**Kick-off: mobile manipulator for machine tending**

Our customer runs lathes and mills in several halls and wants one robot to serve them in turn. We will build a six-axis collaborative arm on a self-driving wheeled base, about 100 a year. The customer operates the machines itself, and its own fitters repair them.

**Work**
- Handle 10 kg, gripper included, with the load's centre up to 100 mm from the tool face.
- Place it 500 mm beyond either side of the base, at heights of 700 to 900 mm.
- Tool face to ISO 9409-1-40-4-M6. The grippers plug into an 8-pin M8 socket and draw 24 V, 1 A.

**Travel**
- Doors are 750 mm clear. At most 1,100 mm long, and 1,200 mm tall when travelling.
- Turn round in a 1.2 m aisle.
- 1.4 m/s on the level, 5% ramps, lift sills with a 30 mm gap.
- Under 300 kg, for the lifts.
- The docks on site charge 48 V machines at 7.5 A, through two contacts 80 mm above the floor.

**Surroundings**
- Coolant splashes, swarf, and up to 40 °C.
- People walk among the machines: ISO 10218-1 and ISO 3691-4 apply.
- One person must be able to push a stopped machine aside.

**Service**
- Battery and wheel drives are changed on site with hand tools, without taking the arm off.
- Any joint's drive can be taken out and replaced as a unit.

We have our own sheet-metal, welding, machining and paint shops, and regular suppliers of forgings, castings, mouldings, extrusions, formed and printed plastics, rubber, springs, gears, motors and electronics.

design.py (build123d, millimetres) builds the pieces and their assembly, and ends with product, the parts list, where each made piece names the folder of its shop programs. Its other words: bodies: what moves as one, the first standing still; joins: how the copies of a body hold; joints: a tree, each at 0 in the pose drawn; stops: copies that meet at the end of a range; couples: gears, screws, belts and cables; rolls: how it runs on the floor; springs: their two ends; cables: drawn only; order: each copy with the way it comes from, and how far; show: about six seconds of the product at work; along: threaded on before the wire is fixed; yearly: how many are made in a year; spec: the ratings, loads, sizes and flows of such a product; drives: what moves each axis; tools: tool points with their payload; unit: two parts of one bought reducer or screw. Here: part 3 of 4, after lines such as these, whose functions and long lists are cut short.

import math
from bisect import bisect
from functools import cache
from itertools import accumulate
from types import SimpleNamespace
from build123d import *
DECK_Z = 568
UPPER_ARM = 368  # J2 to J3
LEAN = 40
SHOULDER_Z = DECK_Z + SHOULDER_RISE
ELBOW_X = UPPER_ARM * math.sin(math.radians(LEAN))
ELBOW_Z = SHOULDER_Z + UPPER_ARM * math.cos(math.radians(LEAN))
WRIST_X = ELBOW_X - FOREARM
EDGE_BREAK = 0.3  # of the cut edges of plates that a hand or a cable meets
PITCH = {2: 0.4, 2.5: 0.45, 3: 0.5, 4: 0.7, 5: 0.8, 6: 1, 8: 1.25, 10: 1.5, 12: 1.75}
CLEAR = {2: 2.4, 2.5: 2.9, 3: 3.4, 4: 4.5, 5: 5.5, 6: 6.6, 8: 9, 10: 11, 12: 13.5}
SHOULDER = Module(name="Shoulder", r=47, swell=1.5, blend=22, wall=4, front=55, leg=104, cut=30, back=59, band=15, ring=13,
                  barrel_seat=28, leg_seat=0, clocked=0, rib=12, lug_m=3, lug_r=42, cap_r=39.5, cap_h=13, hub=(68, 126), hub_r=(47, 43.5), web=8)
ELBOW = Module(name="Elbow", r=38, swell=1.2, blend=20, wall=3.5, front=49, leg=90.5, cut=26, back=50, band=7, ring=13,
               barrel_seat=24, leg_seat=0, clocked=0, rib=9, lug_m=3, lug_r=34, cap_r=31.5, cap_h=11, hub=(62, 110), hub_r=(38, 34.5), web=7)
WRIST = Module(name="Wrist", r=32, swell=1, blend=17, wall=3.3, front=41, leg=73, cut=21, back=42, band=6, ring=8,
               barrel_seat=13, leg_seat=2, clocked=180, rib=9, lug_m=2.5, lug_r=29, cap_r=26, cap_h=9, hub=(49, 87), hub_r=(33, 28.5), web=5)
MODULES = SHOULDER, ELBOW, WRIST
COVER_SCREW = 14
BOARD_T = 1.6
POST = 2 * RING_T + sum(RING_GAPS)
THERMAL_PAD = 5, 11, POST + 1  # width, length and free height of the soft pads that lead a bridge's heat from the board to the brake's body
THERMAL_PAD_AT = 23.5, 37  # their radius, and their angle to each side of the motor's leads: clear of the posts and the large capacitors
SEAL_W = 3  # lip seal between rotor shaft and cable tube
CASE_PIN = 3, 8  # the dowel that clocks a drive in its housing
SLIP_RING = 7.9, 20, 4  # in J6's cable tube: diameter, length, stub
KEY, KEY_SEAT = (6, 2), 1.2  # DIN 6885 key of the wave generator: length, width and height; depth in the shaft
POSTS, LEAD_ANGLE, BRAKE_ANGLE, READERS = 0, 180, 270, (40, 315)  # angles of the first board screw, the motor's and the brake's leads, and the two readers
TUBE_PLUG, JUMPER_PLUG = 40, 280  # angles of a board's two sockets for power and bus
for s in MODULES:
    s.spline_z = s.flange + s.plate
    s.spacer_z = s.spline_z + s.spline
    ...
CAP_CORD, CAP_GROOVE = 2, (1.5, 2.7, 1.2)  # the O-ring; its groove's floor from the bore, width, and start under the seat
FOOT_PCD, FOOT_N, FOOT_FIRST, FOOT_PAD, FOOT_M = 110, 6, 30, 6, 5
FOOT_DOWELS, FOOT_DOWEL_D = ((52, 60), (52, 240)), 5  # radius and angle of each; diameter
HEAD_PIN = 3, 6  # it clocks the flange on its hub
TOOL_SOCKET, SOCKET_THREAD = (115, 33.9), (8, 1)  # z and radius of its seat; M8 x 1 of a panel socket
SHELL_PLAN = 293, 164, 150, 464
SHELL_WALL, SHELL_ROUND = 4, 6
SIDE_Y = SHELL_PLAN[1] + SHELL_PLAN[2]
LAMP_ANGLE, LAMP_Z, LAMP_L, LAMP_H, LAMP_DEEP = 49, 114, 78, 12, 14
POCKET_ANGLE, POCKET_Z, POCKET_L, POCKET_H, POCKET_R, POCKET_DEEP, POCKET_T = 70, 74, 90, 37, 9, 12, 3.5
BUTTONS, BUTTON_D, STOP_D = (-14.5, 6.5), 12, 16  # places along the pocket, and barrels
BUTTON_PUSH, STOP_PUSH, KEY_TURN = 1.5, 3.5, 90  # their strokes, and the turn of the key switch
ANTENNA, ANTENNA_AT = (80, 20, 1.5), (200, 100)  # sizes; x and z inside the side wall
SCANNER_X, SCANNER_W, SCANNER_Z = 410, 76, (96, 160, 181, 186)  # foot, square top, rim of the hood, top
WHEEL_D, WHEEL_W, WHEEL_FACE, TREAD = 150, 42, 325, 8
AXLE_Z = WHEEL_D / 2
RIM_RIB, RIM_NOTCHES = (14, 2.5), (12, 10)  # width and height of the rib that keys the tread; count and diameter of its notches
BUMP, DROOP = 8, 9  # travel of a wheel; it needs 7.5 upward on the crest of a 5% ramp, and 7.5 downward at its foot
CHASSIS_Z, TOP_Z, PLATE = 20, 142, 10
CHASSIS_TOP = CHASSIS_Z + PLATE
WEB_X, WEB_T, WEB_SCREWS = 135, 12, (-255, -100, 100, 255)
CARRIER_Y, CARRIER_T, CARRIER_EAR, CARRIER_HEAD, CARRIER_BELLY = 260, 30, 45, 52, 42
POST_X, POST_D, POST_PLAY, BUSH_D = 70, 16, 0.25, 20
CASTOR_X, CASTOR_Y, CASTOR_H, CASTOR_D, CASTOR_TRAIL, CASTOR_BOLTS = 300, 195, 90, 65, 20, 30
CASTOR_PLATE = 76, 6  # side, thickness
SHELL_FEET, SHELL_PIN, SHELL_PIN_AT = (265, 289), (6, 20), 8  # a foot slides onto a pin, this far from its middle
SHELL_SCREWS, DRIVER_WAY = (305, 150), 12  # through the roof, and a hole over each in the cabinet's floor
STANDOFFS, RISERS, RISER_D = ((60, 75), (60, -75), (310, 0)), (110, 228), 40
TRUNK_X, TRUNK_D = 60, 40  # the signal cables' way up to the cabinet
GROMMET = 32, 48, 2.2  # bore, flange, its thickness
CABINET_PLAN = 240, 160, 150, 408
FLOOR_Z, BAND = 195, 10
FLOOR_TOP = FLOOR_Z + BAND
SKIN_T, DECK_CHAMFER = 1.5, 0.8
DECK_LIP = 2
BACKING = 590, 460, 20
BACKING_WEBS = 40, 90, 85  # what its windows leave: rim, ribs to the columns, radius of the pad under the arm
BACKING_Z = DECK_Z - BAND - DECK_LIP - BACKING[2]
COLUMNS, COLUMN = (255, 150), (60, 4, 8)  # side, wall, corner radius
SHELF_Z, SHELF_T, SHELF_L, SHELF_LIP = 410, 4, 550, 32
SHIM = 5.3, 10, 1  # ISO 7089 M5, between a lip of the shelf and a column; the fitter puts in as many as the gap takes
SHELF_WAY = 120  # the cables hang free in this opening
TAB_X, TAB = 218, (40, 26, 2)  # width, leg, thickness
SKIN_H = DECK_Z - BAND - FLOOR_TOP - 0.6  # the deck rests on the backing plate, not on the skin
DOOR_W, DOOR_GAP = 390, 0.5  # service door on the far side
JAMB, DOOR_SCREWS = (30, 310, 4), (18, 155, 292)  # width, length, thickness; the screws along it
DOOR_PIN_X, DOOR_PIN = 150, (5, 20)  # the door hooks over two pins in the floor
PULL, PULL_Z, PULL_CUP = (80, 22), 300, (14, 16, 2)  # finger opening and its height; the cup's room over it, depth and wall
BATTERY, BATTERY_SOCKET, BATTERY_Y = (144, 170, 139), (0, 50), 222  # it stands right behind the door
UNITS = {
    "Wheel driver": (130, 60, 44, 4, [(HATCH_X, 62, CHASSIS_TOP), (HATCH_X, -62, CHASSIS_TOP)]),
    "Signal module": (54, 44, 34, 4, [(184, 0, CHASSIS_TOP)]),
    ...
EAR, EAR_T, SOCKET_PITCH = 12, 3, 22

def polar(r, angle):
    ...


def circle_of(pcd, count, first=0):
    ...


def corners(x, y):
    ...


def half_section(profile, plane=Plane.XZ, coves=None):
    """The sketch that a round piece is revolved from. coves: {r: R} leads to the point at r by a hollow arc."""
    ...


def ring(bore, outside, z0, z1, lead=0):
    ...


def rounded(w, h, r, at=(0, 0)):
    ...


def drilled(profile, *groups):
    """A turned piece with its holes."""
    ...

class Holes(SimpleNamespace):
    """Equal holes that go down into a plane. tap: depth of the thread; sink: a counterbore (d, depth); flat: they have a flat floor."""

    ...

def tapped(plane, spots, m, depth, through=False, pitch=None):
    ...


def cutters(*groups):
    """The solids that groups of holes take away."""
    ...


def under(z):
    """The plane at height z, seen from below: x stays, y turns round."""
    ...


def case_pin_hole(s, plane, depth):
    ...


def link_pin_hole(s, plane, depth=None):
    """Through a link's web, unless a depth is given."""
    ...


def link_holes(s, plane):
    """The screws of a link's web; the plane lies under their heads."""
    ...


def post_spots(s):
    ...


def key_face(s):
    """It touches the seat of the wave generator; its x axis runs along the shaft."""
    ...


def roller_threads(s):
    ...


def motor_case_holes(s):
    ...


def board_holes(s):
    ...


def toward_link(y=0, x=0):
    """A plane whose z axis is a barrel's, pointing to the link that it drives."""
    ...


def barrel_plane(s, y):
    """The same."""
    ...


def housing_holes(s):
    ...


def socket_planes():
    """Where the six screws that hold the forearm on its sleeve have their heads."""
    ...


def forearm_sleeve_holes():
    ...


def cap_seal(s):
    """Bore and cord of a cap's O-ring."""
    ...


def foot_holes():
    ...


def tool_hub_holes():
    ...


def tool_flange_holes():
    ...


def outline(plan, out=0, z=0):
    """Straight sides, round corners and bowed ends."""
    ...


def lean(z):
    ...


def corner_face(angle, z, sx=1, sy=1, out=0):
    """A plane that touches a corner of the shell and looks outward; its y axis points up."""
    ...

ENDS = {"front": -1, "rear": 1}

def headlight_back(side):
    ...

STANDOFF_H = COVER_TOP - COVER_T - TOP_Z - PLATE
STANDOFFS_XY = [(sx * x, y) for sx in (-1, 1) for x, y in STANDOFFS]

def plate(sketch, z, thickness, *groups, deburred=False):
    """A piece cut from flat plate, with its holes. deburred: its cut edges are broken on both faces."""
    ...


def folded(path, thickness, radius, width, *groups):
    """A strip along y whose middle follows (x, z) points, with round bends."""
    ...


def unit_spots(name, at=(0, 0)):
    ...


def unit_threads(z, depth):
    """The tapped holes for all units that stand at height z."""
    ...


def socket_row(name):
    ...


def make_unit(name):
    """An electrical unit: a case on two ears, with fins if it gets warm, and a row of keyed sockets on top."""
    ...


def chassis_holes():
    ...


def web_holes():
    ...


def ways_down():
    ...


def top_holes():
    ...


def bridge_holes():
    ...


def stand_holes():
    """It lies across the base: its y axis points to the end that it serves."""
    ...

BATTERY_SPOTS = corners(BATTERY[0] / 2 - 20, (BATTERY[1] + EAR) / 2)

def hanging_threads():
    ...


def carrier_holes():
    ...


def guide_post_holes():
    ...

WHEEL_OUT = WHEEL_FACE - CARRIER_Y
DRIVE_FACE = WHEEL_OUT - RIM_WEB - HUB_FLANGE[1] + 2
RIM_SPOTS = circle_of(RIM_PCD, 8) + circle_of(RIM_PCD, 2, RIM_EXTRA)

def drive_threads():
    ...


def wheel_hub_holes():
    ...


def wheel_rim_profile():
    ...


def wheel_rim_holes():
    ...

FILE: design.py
def rim_notches():
    count, d = RIM_NOTCHES
    return Holes(WHEEL_OUT, circle_of(WHEEL_D - 2 * TREAD + d + 0.6, count), d, (WHEEL_W + RIM_RIB[0]) / 2 + 1, flat=True)


@cache
def make_wheel_rim():
    """Its rib keeps the tread from walking off, and the rib's notches keep it from creeping round."""
    return drilled(wheel_rim_profile(), *wheel_rim_holes(), rim_notches())


def make_tread():
    with BuildPart() as part:
        revolve(half_section(ring(WHEEL_D - 2 * TREAD, WHEEL_D, WHEEL_OUT - WHEEL_W, WHEEL_OUT)), Axis.Z)
        fillet(part.edges().filter_by(GeomType.CIRCLE).group_by(SortBy.RADIUS)[-1], 3)
        add(make_wheel_rim(), mode=Mode.SUBTRACT)
    return part.part

# ---------------------------------------------------------------- cabinet

def riser_profile():
    return ring(CLEAR[10], RISER_D, TOP_Z + PLATE, FLOOR_Z, 0.8)


def make_riser():
    return drilled(riser_profile())


def floor_plan():
    with BuildSketch() as sketch:
        add(outline(CABINET_PLAN))
        add(ways_down(), mode=Mode.SUBTRACT)
        with Locations(*corners(*SHELL_SCREWS)):
            Circle(DRIVER_WAY / 2, mode=Mode.SUBTRACT)
    return sketch.sketch


TAB_Y = CABINET_PLAN[1] + CABINET_PLAN[2] - SKIN_T
TAB_HOLE = TAB[1] - 9
DOOR_PINS = [(sx * DOOR_PIN_X, TAB_Y - TAB_HOLE) for sx in (-1, 1)]


def floor_holes():
    screws_at = [*corners(TAB_X, TAB_Y - TAB_HOLE), *[(-y, BATTERY_Y + x) for x, y in BATTERY_SPOTS]]
    return [Holes(FLOOR_TOP, corners(*RISERS), CLEAR[10], BAND), Holes(FLOOR_TOP, DOOR_PINS, DOOR_PIN[0], BAND, ream=True), tapped(FLOOR_TOP, screws_at, 5, BAND, True), *unit_threads(FLOOR_TOP, BAND)]


def make_cabinet_floor():
    return plate(floor_plan(), FLOOR_Z, BAND, *floor_holes(), deburred=True)


SHELF_Y = COLUMNS[1] - COLUMN[0] / 2 - SHIM[2]
SHELF_SCREW_Z = SHELF_Z - SHELF_LIP + 10


def column_holes():
    return [tapped(Plane((0, -COLUMN[0] / 2, SHELF_SCREW_Z), (1, 0, 0), (0, -1, 0)), [(0, 0)], 4, COLUMN[1], True)]


def make_column():
    side, wall, r = COLUMN
    with BuildPart() as part:
        with BuildSketch(Plane.XY.offset(FLOOR_TOP)):
            RectangleRounded(side, side, r)
            RectangleRounded(side - 2 * wall, side - 2 * wall, r - wall, mode=Mode.SUBTRACT)
        extrude(amount=BACKING_Z - FLOOR_TOP)
        add(cutters(*column_holes()), mode=Mode.SUBTRACT)
    return part.part


def backing_plan():
    """A rim that carries the deck, and four ribs from the arm's pad to the columns."""
    (length, width, _), (rim, rib, pad), angle = BACKING, BACKING_WEBS, math.degrees(math.atan2(COLUMNS[1], COLUMNS[0]))
    with BuildSketch() as sketch:
        RectangleRounded(length, width, 20)
        Circle(TRUNK_D / 2, mode=Mode.SUBTRACT)
        with BuildSketch(mode=Mode.SUBTRACT) as windows:
            Rectangle(length - 2 * rim, width - 2 * rim)
            Circle(pad, mode=Mode.SUBTRACT)
            for turn in (angle, -angle):
                Rectangle(length + width, rib, turn, mode=Mode.SUBTRACT)
            fillet(windows.vertices(), 10)
    return sketch.sketch


def backing_holes():
    return [tapped(BACKING_Z + BACKING[2], circle_of(FOOT_PCD, FOOT_N, FOOT_FIRST), FOOT_M, 14)]


def make_backing_plate():
    return plate(backing_plan(), BACKING_Z, BACKING[2], *backing_holes())


def shelf_strip():
    """It lies across the cabinet: its y axis points to the nose."""
    x, z = SHELF_Y - SHELF_T / 2, SHELF_Z - SHELF_T / 2
    return [(-x, SHELF_Z - SHELF_LIP), (-x, z), (x, z), (x, SHELF_Z - SHELF_LIP)], SHELF_T, SHELF_T, SHELF_L


def shelf_holes():
    units = [tapped(SHELF_Z, [(y, -x) for x, y in h.spots], h.d, SHELF_T, True) for h in unit_threads(SHELF_Z, SHELF_T)]
    lips = [Holes(Plane((sx * SHELF_Y, 0, SHELF_SCREW_Z), (0, 1, 0), (sx, 0, 0)), [(COLUMNS[0], 0), (-COLUMNS[0], 0)], CLEAR[5], SHELF_T) for sx in (1, -1)]
    return [Holes(SHELF_Z, [(0, -TRUNK_X / 2)], SHELF_WAY, SHELF_T), *lips, *units]


def make_shelf():
    return folded(*shelf_strip(), *shelf_holes())


def make_shim():
    return drilled(ring(*SHIM[:2], 0, SHIM[2]))


def make_cabinet_skin():
    """One rolled strip, which leaves the doorway open."""
    with BuildPart() as part:
        with BuildSketch(Plane.XY.offset(FLOOR_TOP)):
            add(outline(CABINET_PLAN))
            add(outline(CABINET_PLAN, -SKIN_T), mode=Mode.SUBTRACT)
            with Locations((0, TAB_Y)):
                Rectangle(DOOR_W + 2 * DOOR_GAP, 10, mode=Mode.SUBTRACT)
        extrude(amount=SKIN_H)
    return part.part


JAMB_RISE = 34  # it starts above a tab
DOOR_SCREW_X = DOOR_W / 2 - JAMB[0] / 4


def jamb_plan():
    return rounded(JAMB[0], JAMB[1], 2, (0, JAMB[1] / 2))


def jamb_holes():
    """It lies flat here, like the door: y up."""
    return [tapped(JAMB[2], [(-JAMB[0] / 4, y) for y in DOOR_SCREWS], 4, JAMB[2], True)]


def make_door_jamb():
    return plate(jamb_plan(), 0, JAMB[2], *jamb_holes())


def door_plan():
    with BuildSketch() as sketch:
        add(rounded(DOOR_W, SKIN_H - DOOR_GAP, 1, (0, (SKIN_H + DOOR_GAP) / 2)))
        add(rounded(*PULL, 6, (0, PULL_Z)), mode=Mode.SUBTRACT)
    return sketch.sketch


def door_holes():
    return [Holes(SKIN_T, [(sx * DOOR_SCREW_X, JAMB_RISE + y) for sx in (1, -1) for y in DOOR_SCREWS], CLEAR[5], SKIN_T)]


def make_door():
    return plate(door_plan(), 0, SKIN_T, *door_holes(), deburred=True)


def make_door_pull():
    """A cup behind the door's finger opening, with room for the fingertips over it."""
    (width, height), (over, deep, wall) = PULL, PULL_CUP
    room = lambda grow: rounded(width + 2 * grow, height + over + 2 * grow, 6 + grow, (0, PULL_Z + over / 2))
    with BuildPart() as part:
        extrude(room(wall), -deep - wall)
        extrude(room(wall + 5), -wall)
        extrude(room(0), -deep, mode=Mode.SUBTRACT)
    return part.part


def tab_strip():
    width, leg, t = TAB
    return [(-leg, FLOOR_TOP + t / 2), (-t / 2, FLOOR_TOP + t / 2), (-t / 2, FLOOR_TOP + leg)], t, t, width


def tab_holes():
    return [Holes(FLOOR_TOP + TAB[2], [(-TAB_HOLE, 0)], CLEAR[5], TAB[2])]


def make_skin_tab():
    return folded(*tab_strip(), *tab_holes())


def deck_holes():
    deep = BAND + DECK_LIP
    return [Holes(DECK_Z, circle_of(FOOT_PCD, FOOT_N, FOOT_FIRST), CLEAR[FOOT_M], deep), Holes(DECK_Z, [polar(*spot) for spot in FOOT_DOWELS], FOOT_DOWEL_D, deep, ream=True)]


def make_deck():
    """Its lip centres the skin."""
    with BuildPart() as part:
        extrude(outline(CABINET_PLAN, 0, DECK_Z - BAND), BAND)
        chamfer(part.edges().group_by(Axis.Z)[-1], DECK_CHAMFER)
        chamfer(part.edges().group_by(Axis.Z)[0], EDGE_BREAK)
        extrude(outline(CABINET_PLAN, -SKIN_T - 0.5, DECK_Z - BAND), -DECK_LIP)
        with Locations((0, 0, DECK_Z)):
            CounterSinkHole(TRUNK_D / 2, TRUNK_D / 2 + EDGE_BREAK, counter_sink_angle=90)
        chamfer(part.edges().group_by(Axis.Z)[0], EDGE_BREAK)
        add(cutters(*deck_holes()), mode=Mode.SUBTRACT)
    return part.part


# ---------------------------------------------------------------- where things stand

SHOULDER.at = Pos(0, 0, SHOULDER_Z)
ELBOW.at = Pos(ELBOW_X, 0, ELBOW_Z) * Rot(0, 90, 0)
WRIST.at = Pos(WRIST_X, 0, ELBOW_Z) * Rot(0, 90, 0)
FOOT_AT = Pos(0, 0, DECK_Z)
ARM_AT = SHOULDER.at * Rot(0, LEAN - 90, 0)
FOREARM_AT = Pos(WRIST_X, 0, ELBOW_Z)
SLEEVE_AT, TOOL_AT = ELBOW.at * under(0).location, WRIST.at * under(0).location
HUBS = {SHOULDER: ARM_AT, ELBOW: ARM_AT * Pos(UPPER_ARM, 0, 0), WRIST: FOREARM_AT}


def axis(number, s, leg, case, link):
    """One joint: where its drive and its output stand, the body that holds the drive, and the body that the output is screwed to."""
    plane = under(-s.leg_at) if leg else toward_link(s.seat)
    at = s.at * (plane if leg else barrel_plane(s, s.seat)).location
    return SimpleNamespace(name=f"J{number}", s=s, k=2 - number % 2, leg=leg, at=at, out=at if leg else HUBS[s] * plane.location, case=case, link=link,
                           ring=at * Pos(0, 0, s.leg_seat if leg else s.barrel_seat))


AXES = [axis(1, SHOULDER, True, "shoulder", "chassis"), axis(2, SHOULDER, False, "shoulder", "upper arm"), axis(3, ELBOW, False, "elbow", "upper arm"),
        axis(4, ELBOW, True, "elbow", "forearm"), axis(5, WRIST, False, "wrist", "forearm"), axis(6, WRIST, True, "wrist", "tool")]
J1, J2, J3, J4, J5, J6 = AXES


def each(piece, places, *more):
    return [place * other * piece for place in places for other in (more[0] if more else [Location()])]


def in_drives(s, piece, places=(Location(),)):
    return each(piece, [j.at for j in AXES if j.s is s], places)


def on_outputs(s, piece, places=(Location(),)):
    return each(piece, [j.out for j in AXES if j.s is s], places)


def seats(*groups):
    """Where the heads of the screws bear in groups of holes."""
    return [place for h in groups for place in h.places(-h.sink[1] if h.sink else 0)]


def fore_at(s):
    return [Pos(0, 0, s.fore_z)]


def aft_at(s):
    return [Pos(0, 0, s.brake_z)]


def mid_at(s):
    return [Pos(0, 0, s.mid_z)]


def case_pin_at(s):
    return case_pin_hole(s, s.flange, s.flange).places(-CASE_PIN[1])


def link_pin_at(s):
    return link_pin_hole(s, s.face).places(-s.pin[1] / 2)


def board_at(s):
    return [under(s.board_z).location]


def lead_at(s):
    return [Pos(*polar(s.lead[0], LEAD_ANGLE), 0)]


def key_at(s):
    return [key_face(s).offset(-KEY_SEAT).location]


def posts_at(s):
    return [Pos(*spot, s.board_z) for spot in post_spots(s)]


def thermal_pads_at(s):
    radius, angle = THERMAL_PAD_AT
    return [Rot(0, 0, LEAD_ANGLE + side * angle) * Pos(radius, 0, s.post_z) for side in s.pad_sides]


def post_screws_at(s):
    return [board_at(s)[0] * place for place in seats(board_holes(s))]


def link_screws_at(s):
    return seats(link_holes(s, s.face + s.web))


def caps_at(s):
    return HUBS[s] * toward_link(s.hub[1]).location


def cap_seal_at(s):
    return caps_at(s) * Pos(0, 0, -CAP_GROOVE[2] - CAP_GROOVE[1] / 2)


def at_height(spots, z, turn=Rot()):
    return [Pos(*spot, z) * turn for spot in spots]


AXLES = [Plane((0, sy * CARRIER_Y, AXLE_Z), (-sy, 0, 0), (0, sy, 0)).location for sy in (-1, 1)]  # left, right
POSTS_XY = [(sx * POST_X, sy * CARRIER_Y) for sy in (-1, 1) for sx in (-1, 1)]
CASTORS = at_height(corners(CASTOR_X, CASTOR_Y), 0)
CASTOR_AXLE = Pos(CASTOR_TRAIL, 0, CASTOR_D / 2) * Rot(90, 0, 0)
STANDS = [Pos(sx * SCANNER_X, 0, 0) * Rot(0, 0, -90 * sx) for sx in (-1, 1)]  # front, rear
BATTERY_AT, SHELF_AT = Pos(0, BATTERY_Y, FLOOR_TOP) * Rot(0, 0, 90), Rot(0, 0, 90)
DOOR_AT = Plane((0, TAB_Y, FLOOR_TOP), (-1, 0, 0), (0, 1, 0)).location
JAMBS = [DOOR_AT * Pos(DOOR_W / 2, JAMB_RISE, -JAMB[2]), DOOR_AT * Pos(-DOOR_W / 2, JAMB_RISE, 0) * Rot(0, 180, 0)]
WEBS = [Plane((sx * WEB_X - WEB_T / 2, 0, CHASSIS_TOP), (0, 1, 0), (1, 0, 0)).location for sx in (-1, 1)]
CORNERS = [(sx, sy) for sx in (-1, 1) for sy in (-1, 1)]  # front left, front right, rear left, rear right
LAMPS = [corner_face(LAMP_ANGLE, LAMP_Z, *corner).location for corner in CORNERS]
POCKETS = [corner_face(POCKET_ANGLE, POCKET_Z, *corner).location for corner in CORNERS]
LAMP_BACKS = [headlight_back(1).location, headlight_back(-1).location, *[lamp * under(-LAMP_DEEP).location for lamp in LAMPS]]
LAMP_BOARDS = [back * under(BOARD_T).location for back in LAMP_BACKS]
BUTTONS_AT = {"Teal": [pocket * Pos(BUTTONS[0], 0, -POCKET_DEEP) for pocket in POCKETS[:2]], "Red": [POCKETS[0] * Pos(BUTTONS[1], 0, -POCKET_DEEP)]}  # start and on; reset
KEY_SWITCH_AT = POCKETS[1] * Pos(BUTTONS[1], 0, -POCKET_DEEP)  # it frees the wheels
FILLERS = [Rot(0, 0, 180), Rot()]
STOPS_AT = [pocket * Pos(0, 0, -POCKET_DEEP) for pocket in POCKETS[2:]]
FEET = [Pos(sx * SHELL_FEET[0], sy * SHELL_FEET[1], CHASSIS_TOP) * Rot(0, 0, 90 - 90 * sy) for sx, sy in CORNERS]
COLUMNS_AT = [Pos(sx * COLUMNS[0], sy * COLUMNS[1], 0) * Rot(0, 0, 90 - 90 * sy) for sx, sy in CORNERS]
TABS = [Pos(sx * TAB_X, sy * TAB_Y, 0) * Rot(0, 0, 90 * sy) for sx, sy in CORNERS]
DOOR_HOOKS = [Pos(x, TAB_Y, 0) * Rot(0, 0, 90) for x, _ in DOOR_PINS]  # two more tabs
ANTENNAS = [Plane((side * ANTENNA_AT[0], side * (SIDE_Y - SHELL_WALL + lean(ANTENNA_AT[1])), ANTENNA_AT[1]), (1, 0, 0), (0, -side, lean(1) - lean(0))).location for side in (-1, 1)]  # front left, rear right


def units(name):
    return each(make_unit(name), [Pos(*at) for at in UNITS[name][4]])


def unit_screws(z):
    return [Pos(*spot, z + EAR_T) for name, (*_, places) in UNITS.items() for at in places if at[2] == z for spot in unit_spots(name, at)]


# ---------------------------------------------------------------- pieces, joints and order of assembly

BLUE, WHITE, BLACK = "#4f5b9c paint", "#f4f4f2 paint", "#303030 paint"
ALUMINIUM, CASTING, STEEL, SHEET = "aluminium 6061-T6", "aluminium A356", "mild steel S235", "steel DC01"
UP, DOWN, AHEAD, ASTERN = [0, 0, 1], [0, 0, -1], [-1, 0, 0], [1, 0, 0]


def made(name, material, finish, *holes, folder=None):
    threads = [thread for group in holes for thread in group.threads()]
    return {name: {"folder": folder or name.lower().replace(" ", "_"), "material": material, "finish": finish, **({"threads": threads} if threads else {})}}


def bought(what, material, parts):
    """The parts of one unit as it is sold: {name: (finish, grams, *threads)}."""
    listed = lambda threads: [t for item in threads for t in (item.threads() if isinstance(item, Holes) else [item])]
    return {name: {"bought": what, "material": material, "finish": finish, "grams": grams, **({"threads": listed(threads)} if threads else {})} for name, (finish, grams, *threads) in parts.items()}


def thread(male, d, pitch, start, end):
    return {"male": male, "d": d, "pitch": pitch, "from": [0, 0, start], "to": [0, 0, end]}


def screws(sizes, finish="blackened steel"):
    return {name: {"bought": size, "finish": finish} for name, size in sizes.items()}


def dowels(sizes):
    return screws({name: f"ISO2338 {d}x{length}" for name, (d, length) in sizes.items()}, "bright steel")


def copies(name, count, batch=1):
    """The names of one batch of a piece's copies."""
    return [f"{name}-{(batch - 1) * count + k + 1}" for k in range(count)]


def point(place, *at):
    return list((place * Pos(*at)).position)


def way(place, sign=1):
    return list(Plane(place).z_dir * sign)


def put(names, direction=None, travel=60):
    step = {"put": [names] if isinstance(names, str) else list(names)}
    return {**step, "from": direction, "travel": travel} if direction else step


def group(name, *steps):
    return {"group": name, "steps": list(steps)}


# Catalogue data by module: brake torque, and grams of gear, output bearing, motor, brake and encoder ring
CATALOGUE = {SHOULDER: (1.2, 420, 450, 300, 170, 3), ELBOW: (0.8, 270, 270, 170, 140, 3), WRIST: (0.4, 100, 200, 100, 75, 2)}
BALL_BEARINGS = {(35, 44, 5): ("6707", 15), (30, 37, 4): ("6706", 7), (25, 32, 4): ("6705", 7), (20, 27, 4): ("6704", 6), (15, 21, 4): ("6702", 4), (12, 18, 4): ("6701", 3), (10, 15, 4): ("6700", 2)}


def module_pieces(s):
    n, (brake, gear_g, roller_g, motor_g, brake_g, ring_g) = s.name, CATALOGUE[s]
    motor = f"{s.torque} N m, {2.5 * s.torque:.1f} N m peak, 48 V {s.torque / s.kt:.1f} A, with thermistor"
    stacks, *_, lugs = housing_holes(s)
    pieces = {
        **made(f"{n} housing", CASTING, WHITE, *stacks, *lugs), **made(f"{n} cover", "PA12", BLUE), **made(f"{n} cap", "PA12", BLUE), **made(f"{n} gasket", "foam", "black rubber"),
        **screws({f"{n} cap seal": "ORING {}x{}".format(*cap_seal(s))}, "black rubber"),
        **made(f"{n} seam ring", ALUMINIUM, WHITE), **made(f"{n} motor case", ALUMINIUM, "aluminium", *motor_case_holes(s)),
        **made(f"{n} bearing plate", ALUMINIUM, "aluminium"), **made(f"{n} gear spacer", ALUMINIUM, "aluminium"), **made(f"{n} rotor shaft", "steel C45", "blackened steel"),
        **made(f"{n} output hub", "steel C45", "blackened steel"), **made(f"{n} cable tube", "stainless steel 304", "stainless steel"),
        **made(f"{n} drive board", "FR4", "green plastic", folder="wrist_drive_board" if s is WRIST else "joint_drive_board"),
        **bought(f"strain wave reducer, {'short' if s is WRIST else 'high-torque'} cup set {s.size}, wave generator bored {s.cam}, {s.ratio} to 1, {s.nominal} N m at 2000 rpm, {s.mean} N m mean, {s.peak} N m peak", "alloy steel",
                 {f"{n} circular spline": ("grey steel", 0.55 * gear_g), f"{n} flexspline": ("bright steel", 0.2 * gear_g), f"{n} wave generator": ("bright steel", 0.25 * gear_g)}),
        **bought(f"sealed crossed roller bearing for strain wave gear {s.size}, bolted, {s.bore} x {s.od} x {s.face - s.roller_z:g}", "bearing steel",
                 {f"{n} roller outer ring": ("grey steel", 0.55 * roller_g), f"{n} roller inner ring": ("bright steel", 0.45 * roller_g, *roller_threads(s))}),
        **bought(f"frameless torque motor with high copper fill {s.stator} x {s.stack}, bore {s.rotor}, {motor}", "electrical steel", {f"{n} stator": ("copper", 0.72 * motor_g), f"{n} rotor": ("grey steel", 0.28 * motor_g)}),
        **bought(f"spring-applied brake {brake} N m, 24 V 4 W, D bore {s.aft[0]}, {s.brake[0]} x {s.brake[1]}", "steel", {f"{n} brake": ("zinc steel", 0.9 * brake_g), f"{n} brake disc": ("dark grey plastic", 0.1 * brake_g)}),
        **bought(f"magnetic encoder ring and reader {s.encoder}, bore {s.aft[0]}, 16384 steps", "steel", {f"{n} motor encoder ring": ("blackened steel", ring_g), f"{n} motor encoder reader": ("black plastic", 0.3)}),
        **bought(f"magnetic encoder ring and reader {s.encoder}, bore {s.tube[0]}, absolute 19 bit", "steel", {f"{n} output encoder ring": ("blackened steel", ring_g + 1), f"{n} output encoder reader": ("black plastic", 0.2)}),
        **bought(f"parallel key DIN6885 A {KEY[1]} x {KEY[1]} x {KEY[0]}, steel C45", "steel C45", {f"{n} key": ("bright steel", 0.18)}),
        **bought(f"insulating bush {s.lead[1]} x {s.floor}", "PA6", {f"{n} lead bush": ("white plastic", 0.015)}),
        **bought(f"flanged insulating bush for a {s.board[1]} mm hole, bore {s.tube[0] - 2 * s.tube[1]:g}", "PA6", {f"{n} cable bush": ("white plastic", 0.1 if s is WRIST else 0.3)}),
        **bought(f"rotary shaft seal G {s.mid[0]} x {s.mid[1]} x {SEAL_W}", "rubber NBR", {f"{n} shaft seal": ("black rubber", 0.4 if s is WRIST else 1)}),
        **bought(f"spacer sleeve M{s.post_m} x {POST:g}", "brass", {f"{n} board post": ("nickel", 0.5 if s is WRIST else 0.8)}),
        **dowels({f"{n} case dowel": CASE_PIN, f"{n} link dowel": s.pin}),
        **screws({f"{n} cover screw": f"ISO4762 M{s.lug_m}x{COVER_SCREW}", f"{n} board screw": f"ISO4762 M{s.post_m}x{s.post_screw}", f"{n} stack screw": f"ISO4762 M{s.m}x{s.stack_screw}",
                  f"{n} flexspline screw": f"ISO4762 M{s.boss_m}x{s.boss_screw}", f"{n} link screw": f"ISO4762 M{s.link_m}x{s.link_screw}", f"{n} tie screw": f"ISO4762 M{s.tie[0]}x{s.tie[1]}"})}
    if s.pad_sides:
        pieces |= bought("thermal pad {} x {} x {:g}, soft gap filler, 8 W/mK, self-adhesive".format(*THERMAL_PAD), "silicone", {f"{n} thermal pad": ("grey rubber", 1.5)})
    for end in ("motor", "output"):  # a reader is a chip on a small board of its own
        pieces[f"{n} {end} encoder reader"]["material"] = "FR4"
    for end, sizes in (("front", s.fore), ("rear", s.aft), ("tube", s.mid)):
        number, grams = BALL_BEARINGS[sizes]
        pieces |= bought(f"ball bearing {number}-2RS, {sizes[0]} x {sizes[1]} x {sizes[2]}", "bearing steel", {f"{n} {end} inner ring": ("bright steel", 0.4 * grams), f"{n} {end} outer ring": ("bright steel", 0.6 * grams)})
    return pieces


def base_pieces():
    unit = lambda name, what, finish, grams: bought(what, "PA6" if "plastic" in finish else "aluminium", {name: (finish, grams)})
    button = lambda colour, finish: bought(f"panel push button 12 mm, {colour.lower()}, momentary, 24 V 2 A", "stainless steel 304", {
        f"{colour} button body": ("stainless steel", 5, thread(True, BUTTON_D, 0.75, 0, -12)), f"{colour} button": (finish, 0.5),
        f"{colour} button nut": ("nickel", 1.5, thread(False, BUTTON_D, 0.75, -POCKET_T, -POCKET_T - 3))})
    return {
        **made("Chassis", STEEL, BLACK, *chassis_holes()), **made("Frame web", STEEL, BLACK, *web_holes()), **made("Castor bridge", STEEL, BLACK, *bridge_holes()), **made("Top plate", STEEL, BLACK, *top_holes()),
        **made("Guide post", "hardened shaft steel", "bright steel", *guide_post_holes()), **made("Wheel carrier", ALUMINIUM, "aluminium", *carrier_holes()), **made("Wheel spring", "spring steel", "blackened steel"),
        **made("Wheel hub", ALUMINIUM, "#262626 anodised aluminium", *wheel_hub_holes()), **made("Wheel rim", ALUMINIUM, "#262626 anodised aluminium"), **made("Tread", "TPU", "#262626 rubber"),
        **made("Scanner stand", STEEL, BLACK, *stand_holes()),
        **made("Front shell", "ABS", BLUE), **made("Rear shell", "ABS", BLUE), **made("Front raised cover", "ABS", BLUE), **made("Rear raised cover", "ABS", BLUE),
        **made("Left nose panel", "PA12", BLUE), **made("Right nose panel", "PA12", BLUE), **made("Button pocket", "PA12", BLUE), **made("Stop pocket", "PA12", BLUE),
        **made("Wheel arch", "PA12", BLUE), **made("Shell foot", "PA12", "grey plastic"), **made("Roof filler", "ABS", BLUE), **made("Nose window", "acrylic", "#343434 plastic"), **made("Lamp board", "FR4", "white plastic"),
        **made("Left headlight", "PA12", "#ffffff plastic"), **made("Right headlight", "PA12", "#ffffff plastic"), **made("Corner lamp", "PA12", "#d8d400 plastic"),
        **made("Riser", ALUMINIUM, "#262626 anodised aluminium"), **made("Cabinet floor", STEEL, BLACK, *floor_holes()), **made("Column", STEEL, BLACK, *column_holes()),
        **made("Backing plate", STEEL, BLACK, *backing_holes()), **made("Shelf", STEEL, "zinc steel", *shelf_holes()), **made("Cabinet skin", SHEET, BLUE), **made("Skin tab", SHEET, BLUE),
        **made("Door jamb", STEEL, BLUE, *jamb_holes()), **made("Door", SHEET, BLUE), **made("Door pull", "PA12", BLUE), **made("Deck", ALUMINIUM, "#383838 anodised aluminium"),
        **bought(f"rubber grommet for a {TRUNK_D} mm hole, {TRUNK_D} x {GROMMET[0]}, {PLATE} mm panel", "rubber", {"Grommet": ("black rubber", 11)}),
        **bought(f"twin-wheel swivel castor {CASTOR_D}, top plate {CASTOR_PLATE[0]} x {CASTOR_PLATE[0]}, polyurethane, 150 kg", "steel", {"Castor plate": ("zinc steel", 350), "Castor fork": ("zinc steel", 330), "Castor wheels": ("grey rubber", 300)}),
        **bought(f"sintered bush {POST_D} x {BUSH_D} x {CARRIER_EAR - 5}", "sintered bronze", {"Guide bush": ("bronze", 30)}),
        **bought("servo gear motor 48 V 400 W, 1.27 N m, 3000 rpm, with encoder, 24 V brake and planetary gearbox 15 to 1", "steel",
                 {"Wheel drive": ("black paint", 3700), "Wheel drive flange": ("bright steel", 300, drive_threads())}),
        **bought("battery pack LiFePO4 48 V 15 Ah, 45 A, with protection board, charge reserve, thermistor and remote on switch", "steel", {"Battery": ("#28323c paint", 8000)}),
        **unit("Wheel driver", "servo driver 48 V, 10 A, 30 A peak, CANopen, with safe stop and safe torque off, 24 V logic supply and brake output with a speed-watched release input", "black paint", 450),
        **unit("Contactor", "safety contactor 48 V DC 100 A, 2 poles, coil 24 V, with precharge", "black plastic", 350), **unit("Fuse box", "fuse box with three blade fuses 58 V: 25 A, 7.5 A and 10 A", "black plastic", 130),
        **unit("Converter", "DC converter 48 V to 24 V, 8 A", "aluminium", 600), **unit("Sounder", "sounder 24 V 2 W", "black plastic", 80),
        **unit("Signal module", "CAN input and output module 24 V, 8 + 8 channels", "grey plastic", 120),
        **unit("Arm controller", "arm controller 48 V, 19 A breaker, with 24 V logic supply, CAN FD master, two-channel safety monitor, stop relays, brake release, braking clamp and isolated tool port 24 V 1.5 A", "grey paint", 4500), **unit("Computer", "fanless computer 24 V 25 W with inertial unit", "aluminium", 1700),
        **unit("Safety controller", "safety controller 24 V 5 W, category 3, with Ethernet", "yellow plastic", 450), **unit("Radio", "Wi-Fi client 2.4 and 5.8 GHz, 24 V 4 W, with two antenna sockets", "black paint", 250),
        **bought(f"adhesive antenna 2.4 and 5.8 GHz, {ANTENNA[0]} x {ANTENNA[1]}, with coaxial lead", "FR4", {"Antenna": ("black plastic", 5)}),
        **bought("safety laser scanner 270 degrees, 24 V 4 W, with Ethernet for its scans", "aluminium", {"Scanner": ("#2c2c2c plastic", 600)}),
        **bought("depth camera 24 V 3 W", "aluminium", {"Camera": ("black plastic", 110, hanging_threads())}),
        **bought("charging contact block, 2 poles, 60 V 20 A", "PBT", {"Charging contacts": ("black plastic", 150, hanging_threads())}),
        **bought("twin-rib safety edge, cut to length, with end plugs", "rubber EPDM", {"Bumper": ("#2a2a2a rubber", 450)}),
        **button("Teal", "#00b2ae plastic"), **button("Red", "#c00000 plastic"),
        **bought("panel key switch 12 mm, 2 positions, maintained, 2 NO, 24 V 1 A", "stainless steel 304", {
            "Key switch body": ("stainless steel", 7, thread(True, BUTTON_D, 0.75, 0, -12)), "Key switch barrel": ("nickel", 3), "Key switch nut": ("nickel", 1.5, thread(False, BUTTON_D, 0.75, -POCKET_T, -POCKET_T - 3))}),
        **bought("emergency stop button 16 mm, 25 mm head, twist release, 2 NC", "PA6", {"Stop body": ("light grey plastic", 10, thread(True, STOP_D, 1, 0, -10)), "Stop head": ("#e00000 plastic", 6),
                                                                                         "Stop nut": ("grey plastic", 1.5, thread(False, STOP_D, 1, -POCKET_T, -POCKET_T - 3))}),
        **bought(f"hexagon standoff M5 x {STANDOFF_H}, male and female", "steel", {"Standoff": ("zinc steel", 17, thread(True, 5, PITCH[5], 0, -8), thread(False, 5, PITCH[5], STANDOFF_H, STANDOFF_H - 10))}),
        **screws({"Castor screw": "ISO4762 M6x12", "Post screw": "ISO10642 M8x20", "Drive screw": "ISO4762 M6x20", "Hub screw": "ISO4762 M4x20", "Rim screw": "ISO4762 M5x12", "Battery screw": "ISO4762 M5x10",
                  "Base unit screw": "ISO4762 M4x10", "Stand screw": "ISO4762 M5x10", "Scanner screw": "ISO4762 M4x8", "Camera screw": "ISO4762 M3x10", "Top plate screw": "ISO10642 M6x20",
                  "Lamp screw": "TAPPING 2.2x6.5", "Shell screw": "ISO7380 M5x12", "Filler screw": "ISO4762 M4x12", "Raised cover screw": "ISO4762 M5x10", "Riser screw": "ISO4762 M10x65", "Floor unit screw": "ISO4762 M4x10",
                  "Shelf screw": "ISO4762 M4x10", "Shelf unit screw": "ISO4762 M4x8", "Tab screw": "ISO4762 M5x10", "Door screw": "ISO7380 M4x6"}),
        **screws({"Shelf shim": "ISO7089 M5"}, "zinc steel"), **dowels({"Door pin": DOOR_PIN, "Shell pin": SHELL_PIN})}


def link_pieces():
    return {
        **made("Foot", ALUMINIUM, BLUE, *foot_holes()), **made("Upper arm", CASTING, WHITE), **made("Forearm", CASTING, WHITE), **made("Forearm sleeve", ALUMINIUM, WHITE, *forearm_sleeve_holes()),
        **made("Tool hub", ALUMINIUM, BLUE, *tool_hub_holes()), **made("Tool flange", ALUMINIUM, BLUE, *tool_flange_holes()),
        **bought("rectangular connector size 3A, 8 pins, bulkhead housing with hood and lever", "zinc", {"Foot connector": ("#282828 plastic", 70)}),
        **bought("circular connector M8 A, 8 pins, 30 V 1.5 A, sealed, panel, front mount M8 x 1, with leads and dust cap", "brass", {"Tool socket": ("nickel", 9, thread(True, *SOCKET_THREAD, 0, -8))}),
        **bought(f"capsule slip ring {SLIP_RING[0]} x {SLIP_RING[1]}, 12 circuits, 48 V 1 A, with leads", "PBT", {"Slip ring": ("black plastic", 2.5), "Slip ring stub": ("black plastic", 0.5)}),
        **bought(f"rubber washer {SLIP_RING[2]} x 8 x {BOARD_T}", "rubber NBR", {"Slip ring washer": ("black rubber", 0.08)}),
        **screws({"Foot screw": f"ISO4762 M{FOOT_M}x30", "Connector screw": "ISO4762 M3x10"}), **dowels({"Foot dowel": (FOOT_DOWEL_D, 16), "Tool dowel": HEAD_PIN}),
        **screws({"Forearm screw": "ISO10642 M5x16", "Tool flange screw": "ISO4762 M3x14"}, "stainless steel")}


def of(j, *names):
    return [f"{j.s.name} {name}-{j.k}" for name in names]


def batch(j, name, count):
    return copies(f"{j.s.name} {name}", count, j.k)


def thermal_pads(j):
    return batch(j, "thermal pad", len(j.s.pad_sides))


def drive_joins(j):
    """Inner rings and wave generator are pressed on ground seats, the generator with retaining compound against its thrust; the other seats are bonded with retaining compound, and the rings round the gear meet on flange sealant, as do the links, the forearm's spigot and the tool flange.
    All screws of the arm and the wheels are of class 12.9, or A4-80 where they are stainless, and take threadlocker."""
    pairs = [("stator", "motor case", "glue"), ("lead bush", "motor case", "glue"), ("rotor", "rotor shaft", "glue"), ("wave generator", "rotor shaft", "press"), ("wave generator", "rotor shaft", "glue"), ("front inner ring", "rotor shaft", "press"),
             ("rear inner ring", "rotor shaft", "press"), ("front outer ring", "bearing plate", "glue"), ("rear outer ring", "motor case", "glue"), ("brake disc", "rotor shaft", "glue"),
             ("motor encoder ring", "rotor shaft", "glue"), ("cable tube", "output hub", "glue"), ("output encoder ring", "cable tube", "glue"), ("motor encoder reader", "drive board", "solder"),
             ("tube outer ring", "rotor shaft", "glue"), ("tube inner ring", "cable tube", "glue"),
             ("shaft seal", "rotor shaft", "press"), ("cable bush", "drive board", "glue"), ("case dowel", "motor case", "press"), ("link dowel", "roller inner ring", "press"),
             ("output encoder reader", "drive board", "solder"), ("seam ring", "bearing plate" if j.leg else "gear spacer", "glue")]
    return [[*of(j, a, b), how] for a, b, how in pairs] + [[pad, *of(j, "brake"), "glue"] for pad in thermal_pads(j)]

def drive_steps(j):
    """A drive is built on the bench, from its rotor shaft and from its output bearing."""
    s, front, back = j.s, way(j.at), way(j.at, -1)
    slip_ring, washer = ([put(names, back, 30)] * (j is J6) for names in (["Slip ring-1", "Slip ring stub-1"], "Slip ring washer-1"))
    return [group(f"{j.name} stator", put(of(j, "motor case")), put(of(j, "lead bush"), back, 10), put(of(j, "stator"), front, 45), put(of(j, "case dowel"), front, 15)),
            group(f"{j.name} output", put(of(j, "roller outer ring", "roller inner ring")), put(of(j, "flexspline"), back, 20), put(of(j, "output hub"), back, 45),
                  put(batch(j, "flexspline screw", s.boss_n), back, 45), put(of(j, "cable tube"), back, 45), put(of(j, "link dowel"), front, 15)),
            group(f"{j.name} board", put(of(j, "drive board")), put(of(j, "motor encoder reader", "output encoder reader"), front, 10), put(of(j, "cable bush"), back, 10)),
            group(f"{j.name} drive", put(of(j, "rotor shaft")), put(of(j, "tube inner ring", "tube outer ring"), front, 65), put(of(j, "shaft seal"), front, 10), put(of(j, "key"), way(j.at * key_at(s)[0]), 10),
                  put(of(j, "wave generator"), front, 20), put(of(j, "front inner ring", "front outer ring"), back, 85), put(of(j, "bearing plate"), back, 85),
                  put(of(j, "rotor"), back, 70), put(f"@{j.name} stator", back, 80), put(of(j, "rear inner ring", "rear outer ring"), back, 30), put(of(j, "brake", "brake disc"), back, 25),
                  put(of(j, "motor encoder ring"), back, 15), put(of(j, "circular spline"), front, 25), put(of(j, "gear spacer"), front, 20), put(f"@{j.name} output", front, 100),
                  put(batch(j, "tie screw", 2), front, 60), put(of(j, "output encoder ring"), back, 15), *slip_ring, put([*batch(j, "board post", 3), *thermal_pads(j)], back, 15), put(f"@{j.name} board", back, 15),
                  put(batch(j, "board screw", 3), back, 30), *washer)]


def module_steps(s):
    axes = [j for j in AXES if j.s is s]
    fitting = [step for j in axes for step in (put(f"@{j.name} drive", way(j.at), 110), put(batch(j, "stack screw", s.n), way(j.at), 65), put(of(j, "seam ring"), way(j.at), 60))]
    return [*[step for j in axes for step in drive_steps(j)], group(f"{s.name} module", put(f"{s.name} housing-1"), *fitting)]


def link_steps(j, piece, direction):
    return [put(piece, direction, 90), put(batch(j, "link screw", j.s.link_n), way(j.at), 70)]


def closing_steps(s):
    cap = f"{s.name} cap"
    return [put(f"{s.name} gasket-1", [0, 1, 0]), put(f"{s.name} cover-1", [0, 1, 0]), put(copies(f"{s.name} cover screw", 4), [0, 1, 0]),
            group(cap, put(f"{cap}-1"), put(f"{cap} seal-1", [0, 1, 0], 15)), put(f"@{cap}", [0, -1, 0], 25)]


def arm_steps():
    """The tool socket is screwed into its flange on the bench, with its leads free; they are plugged as the flange goes on."""
    return [*[step for s in MODULES for step in module_steps(s)], group("tool flange", put("Tool flange-1"), put("Tool socket-1", [0, -1, 0], 20)),
            group("arm", put("@Shoulder module"), *link_steps(J1, "Foot-1", DOWN), put("Foot connector-1", ASTERN), put(copies("Connector screw", 2), ASTERN),
                  *link_steps(J2, "Upper arm-1", [0, -1, 0]), *link_steps(J3, "@Elbow module", [0, 1, 0]), *link_steps(J4, "Forearm sleeve-1", AHEAD), put("Forearm-1", AHEAD, 50),
                  *[put(f"Forearm screw-{k + 1}", list(plane.z_dir), 25) for k, plane in enumerate(socket_planes())], *link_steps(J5, "@Wrist module", [0, 1, 0]),
                  *link_steps(J6, "Tool hub-1", AHEAD), put("Tool dowel-1", AHEAD, 15), put("@tool flange", AHEAD), put(copies("Tool flange screw", 4), AHEAD),
                  *[step for s in MODULES for step in closing_steps(s)])]


def foot_steps():
    """Each screw comes in under the shoulder, and drops into its pocket."""
    return [put(f"Foot screw-{k}") | {"path": [[0, 0, 56], [x, y, 0]]} for k, (x, y) in enumerate(circle_of(2 * FOOT_PCD, FOOT_N, FOOT_FIRST), 1)]


def running_gear_steps():
    steps = []
    for k in (1, 2):
        steps += [group(f"suspension {k}", put(f"Wheel carrier-{k}"), put(copies("Guide bush", 2, k), DOWN), put(copies("Guide post", 2, k), UP, 70), put(copies("Wheel spring", 2, k), UP, 80)),
                  put(f"@suspension {k}", UP, 140), put(copies("Post screw", 2, k), DOWN, 30)]
    for k in range(1, 5):
        steps += [put([f"Castor plate-{k}", f"Castor fork-{k}", f"Castor wheels-{k}"], DOWN, 100), put(copies("Castor screw", 4, k), DOWN, 100)]
    return steps


def shell_steps():
    """Halves and wheel drives go in with the cabinet's floor in place, as they come off for service. Scanners, camera, lamps and buttons are then in the open."""
    lamp = lambda k, lens: group(f"lamp {k}", put(lens), put(f"Lamp board-{k}", way(LAMP_BACKS[k - 1]), 15), put(copies("Lamp screw", 2, k), way(LAMP_BACKS[k - 1]), 12))
    steps = [lamp(1, "Left headlight-1"), lamp(2, "Right headlight-1"), *[lamp(k + 2, f"Corner lamp-{k}") for k in range(1, 5)]]
    buttons = [step for colour, places in BUTTONS_AT.items() for k, at in enumerate(places, 1)
               for step in (put([f"{colour} button body-{k}", f"{colour} button-{k}"], way(at), 40), put(f"{colour} button nut-{k}", way(at, -1), 25))]
    buttons += [put(["Key switch body-1", "Key switch barrel-1"], way(KEY_SWITCH_AT), 40), put("Key switch nut-1", way(KEY_SWITCH_AT, -1), 25)]
    stops = [step for k, at in enumerate(STOPS_AT, 1) for step in (put([f"Stop body-{k}", f"Stop head-{k}"], way(at), 50), put(f"Stop nut-{k}", way(at, -1), 35))]
    nose = [put("Left nose panel-1", ASTERN, 30), put("Right nose panel-1", ASTERN, 30), put("@lamp 1", ASTERN, 30), put("@lamp 2", ASTERN, 30), put("Nose window-1", AHEAD, 15)]
    for half, (end, pocket, fittings) in enumerate((("Front", "Button pocket", nose + buttons), ("Rear", "Stop pocket", stops)), 1):
        both = [(k, 2 * half + k - 3) for k in (1, 2)]
        steps += [group(f"{end} half", put(f"{end} shell-1"), *[put(f"{pocket}-{k}", way(POCKETS[i], -1), 25) for k, i in both], *fittings,
                        *[put(f"@lamp {i + 3}", way(LAMPS[i], -1), 25) for _, i in both], *[put(f"Shell foot-{i + 1}", [0, -CORNERS[i][1], 0], 20) for _, i in both],
                        put(f"Antenna-{half}", way(ANTENNAS[half - 1]), 15), put(f"Bumper-{half}", DOWN, 40)),
                  put(f"@{end} half", [ENDS[end.lower()], 0, 0], SHELL_PLAN[3] + 20)]
    steps += [put(copies("Shell screw", 4), UP, 80)]
    for k, axle in enumerate(AXLES, 1):
        steps += [put(f"Wheel arch-{k}", way(axle), 40), put([f"Wheel drive-{k}", f"Wheel drive flange-{k}"], way(axle), 270), put(copies("Drive screw", 4, k), way(axle), 70),
                  put(f"Wheel hub-{k}", way(axle), 40), put(copies("Hub screw", 6, k), way(axle), 30),
                  group(f"wheel {k}", put(f"Wheel rim-{k}"), put(f"Tread-{k}") | {"in_place": "poured"}), put(f"@wheel {k}", way(axle), 60), put(copies("Rim screw", len(RIM_SPOTS), k), way(axle), 25)]
    return steps


def base_steps():
    base_units = [copy for name, (*_, places) in UNITS.items() if places[0][2] == CHASSIS_TOP for copy in copies(name, len(places))]
    return [put("Chassis-1"), put(copies("Frame web", 2), UP), put(copies("Castor bridge", 4), UP), put(copies("Shell pin", 4), UP, 25), *running_gear_steps(),
            put(base_units, UP, 130), put(copies("Base unit screw", len(unit_screws(CHASSIS_TOP))), UP, 20),
            put(copies("Scanner stand", 2), UP, 90), put(copies("Stand screw", 4), UP, 20), put("Camera-1", AHEAD, 40), put("Charging contacts-1", ASTERN, 40), put(copies("Camera screw", 4), UP, 15),
            put(copies("Scanner", 2), UP), put(copies("Scanner screw", 4), UP, 15),
            put("Top plate-1", UP), put(copies("Top plate screw", 8), UP, 30), put(copies("Post screw", 4, 2), UP, 30), put("Grommet-1", UP, 20),
            put(copies("Roof filler", 2), UP), put(copies("Filler screw", 4), UP, 20), put(copies("Standoff", len(STANDOFFS_XY)), UP, 20),
            put(["Front raised cover-1", "Rear raised cover-1"], UP), put(copies("Raised cover screw", len(STANDOFFS_XY)), UP, 20)]


def cabinet_steps():
    """The battery slides in last, through the doorway, as it does when it is changed. The door is hooked over its pins, and swung shut."""
    return [put(copies("Riser", 4), UP),
            group("arm support", put("Cabinet floor-1"), put(copies("Column", 4), UP), put("Backing plate-1", UP), put("Grommet-2", UP, 20), put(copies("Door pin", 2), UP, 25)),
            put("@arm support", UP), put(copies("Riser screw", 4), UP, 80), *shell_steps(),
            put("Arm controller-1", [0, -1, 0], 220), put(["Fuse box-1", "Contactor-1", "Converter-1"], UP), put(copies("Floor unit screw", len(unit_screws(FLOOR_TOP))), UP, 150),
            group("shelf", put("Shelf-1"), put(["Computer-1", "Safety controller-1", "Radio-1"], UP), put(copies("Shelf unit screw", len(unit_screws(SHELF_Z))), UP, 20)),
            put("@shelf", AHEAD, 600), put(copies("Shelf shim", 4), UP, 40), *[put(f"Shelf screw-{k}", [0, -sy, 0], 15) for k, (_, sy) in enumerate(CORNERS, 1)],
            group("skin", put("Cabinet skin-1"), *[put(f"Skin tab-{k}", [0, -sy, 0], 20) for k, (_, sy) in enumerate(CORNERS, 1)], put(copies("Door jamb", 2), [0, -1, 0], 20)),
            put("@skin", UP, 380), put(copies("Tab screw", 4), UP, 20), put("Deck-1", UP), put(copies("Foot dowel", 2), UP, 25),
            put("Battery-1", [0, 1, 0], 200), put(copies("Battery screw", 4), UP, 20),
            group("door", put("Door-1"), put(["Skin tab-5", "Skin tab-6", "Door pull-1"], [0, -1, 0], 30)),
            put("@door") | {"turn": {"at": [0, TAB_Y + SKIN_T, FLOOR_TOP], "axis": AHEAD, "angle": 3}, "path": [[0, 0, DOOR_PIN[1] - BAND + 1], [0, 60, 0]]}, put(copies("Door screw", 2 * len(DOOR_SCREWS)), [0, 1, 0], 15)]


# Name, fixed part, moving part, place and stroke
SWITCHES = [*[(f"{colour.lower()} button {k}", f"{colour} button body-{k}", f"{colour} button-{k}", at, BUTTON_PUSH) for colour, places in BUTTONS_AT.items() for k, at in enumerate(places, 1)],
            *[(f"stop button {k}", f"Stop body-{k}", f"Stop head-{k}", at, STOP_PUSH) for k, at in enumerate(STOPS_AT, 1)]]


def bodies():
    members = {"chassis": [], "shoulder": ["Shoulder housing-1", "Shoulder gasket-1", "Shoulder cover-1", *copies("Shoulder cover screw", 4)],
               "upper arm": ["Upper arm-1", "Shoulder cap-1", "Shoulder cap seal-1", "Elbow cap-1", "Elbow cap seal-1"],
               "elbow": ["Elbow housing-1", "Elbow gasket-1", "Elbow cover-1", *copies("Elbow cover screw", 4)],
               "forearm": ["Forearm sleeve-1", "Forearm-1", "Wrist cap-1", "Wrist cap seal-1", *copies("Forearm screw", len(socket_planes()))],
               "wrist": ["Wrist housing-1", "Wrist gasket-1", "Wrist cover-1", *copies("Wrist cover screw", 4), "Slip ring stub-1", "Slip ring washer-1"],
               "tool": ["Tool hub-1", "Tool dowel-1", "Tool flange-1", "Tool socket-1", *copies("Tool flange screw", 4), "Slip ring-1"], "key switch": ["Key switch barrel-1"]}
    for j in AXES:
        members[j.case] += [*of(j, "seam ring", "motor case", "lead bush", "stator", "bearing plate", "circular spline", "gear spacer", "roller outer ring", "brake", "front outer ring", "rear outer ring",
                                "motor encoder reader", "output encoder reader", "drive board", "cable bush", "case dowel"), *batch(j, "tie screw", 2), *batch(j, "board post", 3), *batch(j, "board screw", 3), *batch(j, "stack screw", j.s.n),
                            *thermal_pads(j)]
        members[j.link] += [*of(j, "roller inner ring", "flexspline", "output hub", "cable tube", "tube inner ring", "output encoder ring", "link dowel"), *batch(j, "flexspline screw", j.s.boss_n), *batch(j, "link screw", j.s.link_n)]
        members[f"{j.name} rotor"] = of(j, "rotor", "rotor shaft", "key", "wave generator", "brake disc", "front inner ring", "rear inner ring", "tube outer ring", "shaft seal", "motor encoder ring")
    for k, side in enumerate(SIDES, 1):
        members[f"{side} carrier"] = [f"Wheel carrier-{k}", f"Wheel drive-{k}", *copies("Guide bush", 2, k), *copies("Drive screw", 4, k)]
        members[f"{side} wheel"] = [f"Wheel drive flange-{k}", f"Wheel hub-{k}", f"Wheel rim-{k}", f"Tread-{k}", *copies("Hub screw", 6, k), *copies("Rim screw", len(RIM_SPOTS), k)]
    for k in range(1, 5):
        members |= {f"castor {k} fork": [f"Castor fork-{k}"], f"castor {k} wheels": [f"Castor wheels-{k}"]}
    return members | {name: [moving] for name, _, moving, *_ in SWITCHES}


SIDES = "left", "right"
FOLD = -90 - LEAN
RANGES = [(-360, 360), (-135 - LEAN, 135 - LEAN), (-150 - FOLD, 150 - FOLD), (-360, 360), (-145, 145), (-360, 360)]


def joints():
    chain, found = ["chassis", "shoulder", "upper arm", "elbow", "forearm", "wrist", "tool"], []
    hinge = lambda name, on, moves, at, direction, **more: {"name": name, "type": "hinge", "on": on, "moves": moves, "at": at, "axis": direction, **more}
    for j, on, moves, span in zip(AXES, chain, chain[1:], RANGES):
        direction = way(j.at, -1 if j is J1 or not j.leg else 1)
        found += [hinge(j.name, on, moves, point(j.at, 0, 0, j.s.face - 5), direction, range=list(span)), hinge(f"{j.name} rotor", j.case, f"{j.name} rotor", point(j.at), direction)]
    for side, axle in zip(SIDES, AXLES):  # the base stands on its castors, and a sprung wheel drops where the floor does
        found += [{"name": f"{side} suspension", "type": "slide", "on": "chassis", "moves": f"{side} carrier", "at": point(axle), "axis": UP, "range": [-DROOP, BUMP]},
                  hinge(f"{side} wheel", f"{side} carrier", f"{side} wheel", point(axle, 0, 0, DRIVE_FACE), [0, -1, 0])]
    for k, at in enumerate(CASTORS, 1):
        found += [hinge(f"castor {k} swivel", "chassis", f"castor {k} fork", point(at, 0, 0, CASTOR_H - 12), UP), hinge(f"castor {k} roll", f"castor {k} fork", f"castor {k} wheels", point(at * CASTOR_AXLE), [0, -1, 0])]
    found.append(hinge("key switch", "chassis", "key switch", point(KEY_SWITCH_AT), way(KEY_SWITCH_AT), range=[0, KEY_TURN], holds_by=["Key switch barrel-1", "Key switch body-1"]))
    return found + [{"name": name, "type": "slide", "on": "chassis", "moves": name, "at": point(at), "axis": way(at, -1), "range": [0, stroke]} for name, _, _, at, stroke in SWITCHES]


def joins():
    to = lambda host, how, names: [[name, host, how] for name in names]
    return [*[join for j in AXES for join in drive_joins(j)],
            *to("Chassis-1", "weld", copies("Frame web", 2) + copies("Castor bridge", 4)), *to("Cabinet skin-1", "weld", copies("Skin tab", 4) + copies("Door jamb", 2)),
            *to("Cabinet floor-1", "weld", copies("Column", 4)), *to("Backing plate-1", "weld", copies("Column", 4)),
            *[join for k in (1, 2) for join in (*to(f"Wheel carrier-{k}", "press", copies("Guide bush", 2, k)), [f"Tread-{k}", f"Wheel rim-{k}", "overmould"])],
            *to("Front shell-1", "glue", ["Left nose panel-1", "Right nose panel-1", "Nose window-1", "Bumper-1", *copies("Button pocket", 2), *copies("Corner lamp", 2), *copies("Shell foot", 2), "Antenna-1"]),
            *to("Rear shell-1", "glue", ["Bumper-2", *copies("Stop pocket", 2), *copies("Corner lamp", 2, 2), *copies("Shell foot", 2, 2), "Antenna-2"]),
            *to("Front shell-1", "snap", copies("Wheel arch", 2)), *to("Rear shell-1", "snap", copies("Wheel arch", 2)),
            *to("Door-1", "weld", ["Skin tab-5", "Skin tab-6"]), ["Door pull-1", "Door-1", "glue"], *to("Cabinet floor-1", "press", copies("Door pin", 2)),
            ["Left headlight-1", "Left nose panel-1", "glue"], ["Right headlight-1", "Right nose panel-1", "glue"], *to("Deck-1", "press", copies("Foot dowel", 2)),
            *to("Upper arm-1", "snap", ["Shoulder cap-1", "Elbow cap-1"]), ["Wrist cap-1", "Forearm-1", "snap"], ["Tool dowel-1", "Tool hub-1", "press"],
            *to("Chassis-1", "press", copies("Shell pin", 4)), *[[f"{s.name} gasket-1", f"{s.name} housing-1", "glue"] for s in MODULES],
            ["Slip ring-1", "Wrist cable tube-2", "glue"], *to("Slip ring washer-1", "glue", ["Slip ring stub-1", "Wrist cable bush-2"])]


# ---------------------------------------------------------------- cables

def spot(body, place, *at, across=(0, 0, 0)):
    """A corner of a cable's way; across: how the wires of a harness lie side by side there."""
    plane = Plane(place)
    return SimpleNamespace(body=body, at=plane.from_local_coords(at), across=plane.from_local_coords(across) - plane.origin)


def cable(d, colour, *corners_, shift=0):
    """A cable along straight runs, with a bend of 3.3 diameters at each corner."""
    spots = [c if isinstance(c, SimpleNamespace) else spot("chassis", Location(), *c) for c in corners_]
    points = [c.at + c.across * shift for c in spots]
    ways = [(b - a).normalized() for a, b in zip(points, points[1:])]
    through = [(spots[0].body, points[0], ways[0])]
    for c, p, before, after in zip(spots[1:], points[1:], ways, ways[1:]):
        back = 3.3 * d * math.tan(math.radians(before.get_angle(after) / 2))
        through += [(c.body, p - before * back, before), (c.body, p + after * back, after)]
    through.append((spots[-1].body, points[-1], ways[-1]))
    return {"d": d, "finish": f"{colour} plastic", "through": [[body, [round(v, 2) for v in p], [round(v, 3) for v in w]] for body, p, w in through]}


def harness(d, *corners_):
    """Two power wires, with the bus pair between them. In the joints they hang slack and twist; each pole is as many thin wires as it has contacts"""
    return [cable(d, colour, *corners_, shift=k * (d + 0.1)) for k, colour in ((-1, "red"), (0, "blue"), (1, "black"))]


def inline_plugs(d, start, end):
    """Three slim keyed plugs part a harness, one behind the other, near the end of a run. They pass the cable tubes, so each drive comes with its leads made up."""
    along = lambda reach: SimpleNamespace(body=end.body, at=end.at + (start.at - end.at).normalized() * reach, across=end.across)
    return [cable(2 * d + 0.5, "white", along(26 + 14 * k), along(38 + 14 * k), shift=k * (d + 0.1)) for k in (-1, 0, 1)]


def tool_lead(d, *corners_):
    """The tool's eight wires, in two strands of four."""
    return [cable(d, "green", *corners_, shift=k * (d + 0.1) / 2) for k in (-1, 1)]


def plug(d, start, end, reach):
    """A slim keyed plug in a straight run, some way from its end."""
    along = lambda length: SimpleNamespace(body=end.body, at=end.at + (start.at - end.at).normalized() * length, across=end.across)
    return cable(d, "white", along(reach), along(reach + 10))


def pair(*corners_):
    """Both leads of a lamp or a button."""
    spots = [spot("chassis", Location(), *c, across=(1, 1, 1)) for c in corners_]
    return [cable(1.4, colour, *spots, shift=shift) for colour, shift in (("white", -0.55), ("brown", 0.55))]


def socket(name, k, level, x=0, y=0, copy=0):
    """From one of a unit's sockets up to the level at which its cable runs."""
    (dx, dy), at = socket_row(name)[k], UNITS[name][4][copy]
    return [(at[0] + dx + x, at[1] + dy + y, z) for z in (at[2] + UNITS[name][2], level)]


def stub(place, x, y, z, length):
    """From a terminal, along the z axis of its place."""
    return [tuple(point(place, x, y, z + out)) for out in (0, length)]


def into_tube(j):
    """From a board's socket, which opens inward, to the mouth of its cable tube."""
    top, r, across = j.s.board_z - BOARD_T, j.s.board[0] / 2, (*polar(1, TUBE_PLUG + 90), 0)
    return [spot(j.case, j.at, *polar(j.s.plugs[0] - j.s.plugs[2], TUBE_PLUG), top - 1.5, across=across), spot(j.case, j.at, 0, 0, top - 0.22 * r, across=across)]


def jumper(s, d):
    """From the leg's board to the barrel's. In the wrist it goes over the barrel's board, to a socket on its far side."""
    r, body = s.board[0] / 2, next(j.case for j in AXES if j.s is s)
    y, z = BOARD_T - s.board_z - s.seat + 1.5, BOARD_T - s.board_z - s.leg_at + 1.5
    route = [(0, r - 8, z), (0, y, z + 5), (0, y, 2 - r)]
    if s.clocked:
        (x, mouth), y, z = polar(s.plugs[0] + s.plugs[2], -JUMPER_PLUG), y - 0.5, z - 0.5
        bend = mouth + 3.4 * d
        route = [(x, mouth, z), (x, bend, z), (-x / 2, bend, bend), (-x / 2, y, bend), (-x / 2, y, mouth)]
    return harness(d, *[spot(body, s.at, *at, across=(1, 0, 0)) for at in route])


def motor_leads(j):
    """Three phases: packed in the bush, side by side through the brake's notch, and round a bend into the mouth of their socket."""
    s, found = j.s, []
    mouth = s.plugs[1] + s.plugs[2]
    loop = mouth + 3.3 * s.wire + 0.05
    for k, colour in enumerate(("black", "brown", "grey")):
        (x, y), side = polar(0.58 * s.wire, 120 * k), (0, 1, -1)[k] * s.wire
        points = [(s.lead[0] + x, y, s.stack_z - s.turns), (s.lead[0] + x, y, s.brake_z - 2), (loop, side, s.post_z + 1), (loop, side, s.board_z + 1), (mouth, side, s.board_z + 1)]
        found.append(cable(s.wire, colour, *[spot(j.case, j.at * Rot(0, 0, LEAD_ANGLE), *at) for at in points]))
    return found


def thermistor_lead(j):
    """From the winding, between the phases in the bush, and inside the board's post to the brake's socket."""
    s, low = j.s, j.s.post_z - 1.5
    gap, inside = (s.lead[1] / 2 - 0.5 - s.lead[0], 0), s.encoder / 2 + 3
    points = [(*gap, s.stack_z - s.turns), (*gap, low), *[(*polar(inside, angle), low) for angle in (215, 245)], *[(*polar(s.lead[0], BRAKE_ANGLE - 4), z) for z in (low, s.board_z)]]
    return cable(0.4, "white", *[spot(j.case, j.at, *at) for at in points])


def beside_harness(j, y=None):
    """Where the tool's lead lies in a joint's tube: over the board, or, at a distance y from the axes' crossing, in the link."""
    s = j.s
    z = s.board_z - BOARD_T - 7 if y is None else y - (s.leg_at if j.leg else s.seat)
    corner = spot(j.case if y is None else j.link, j.at, *polar(s.tube[0] / 2 - s.tube[1] - 2, TUBE_PLUG + 180), z)
    corner.across = Plane(s.at).x_dir
    return corner
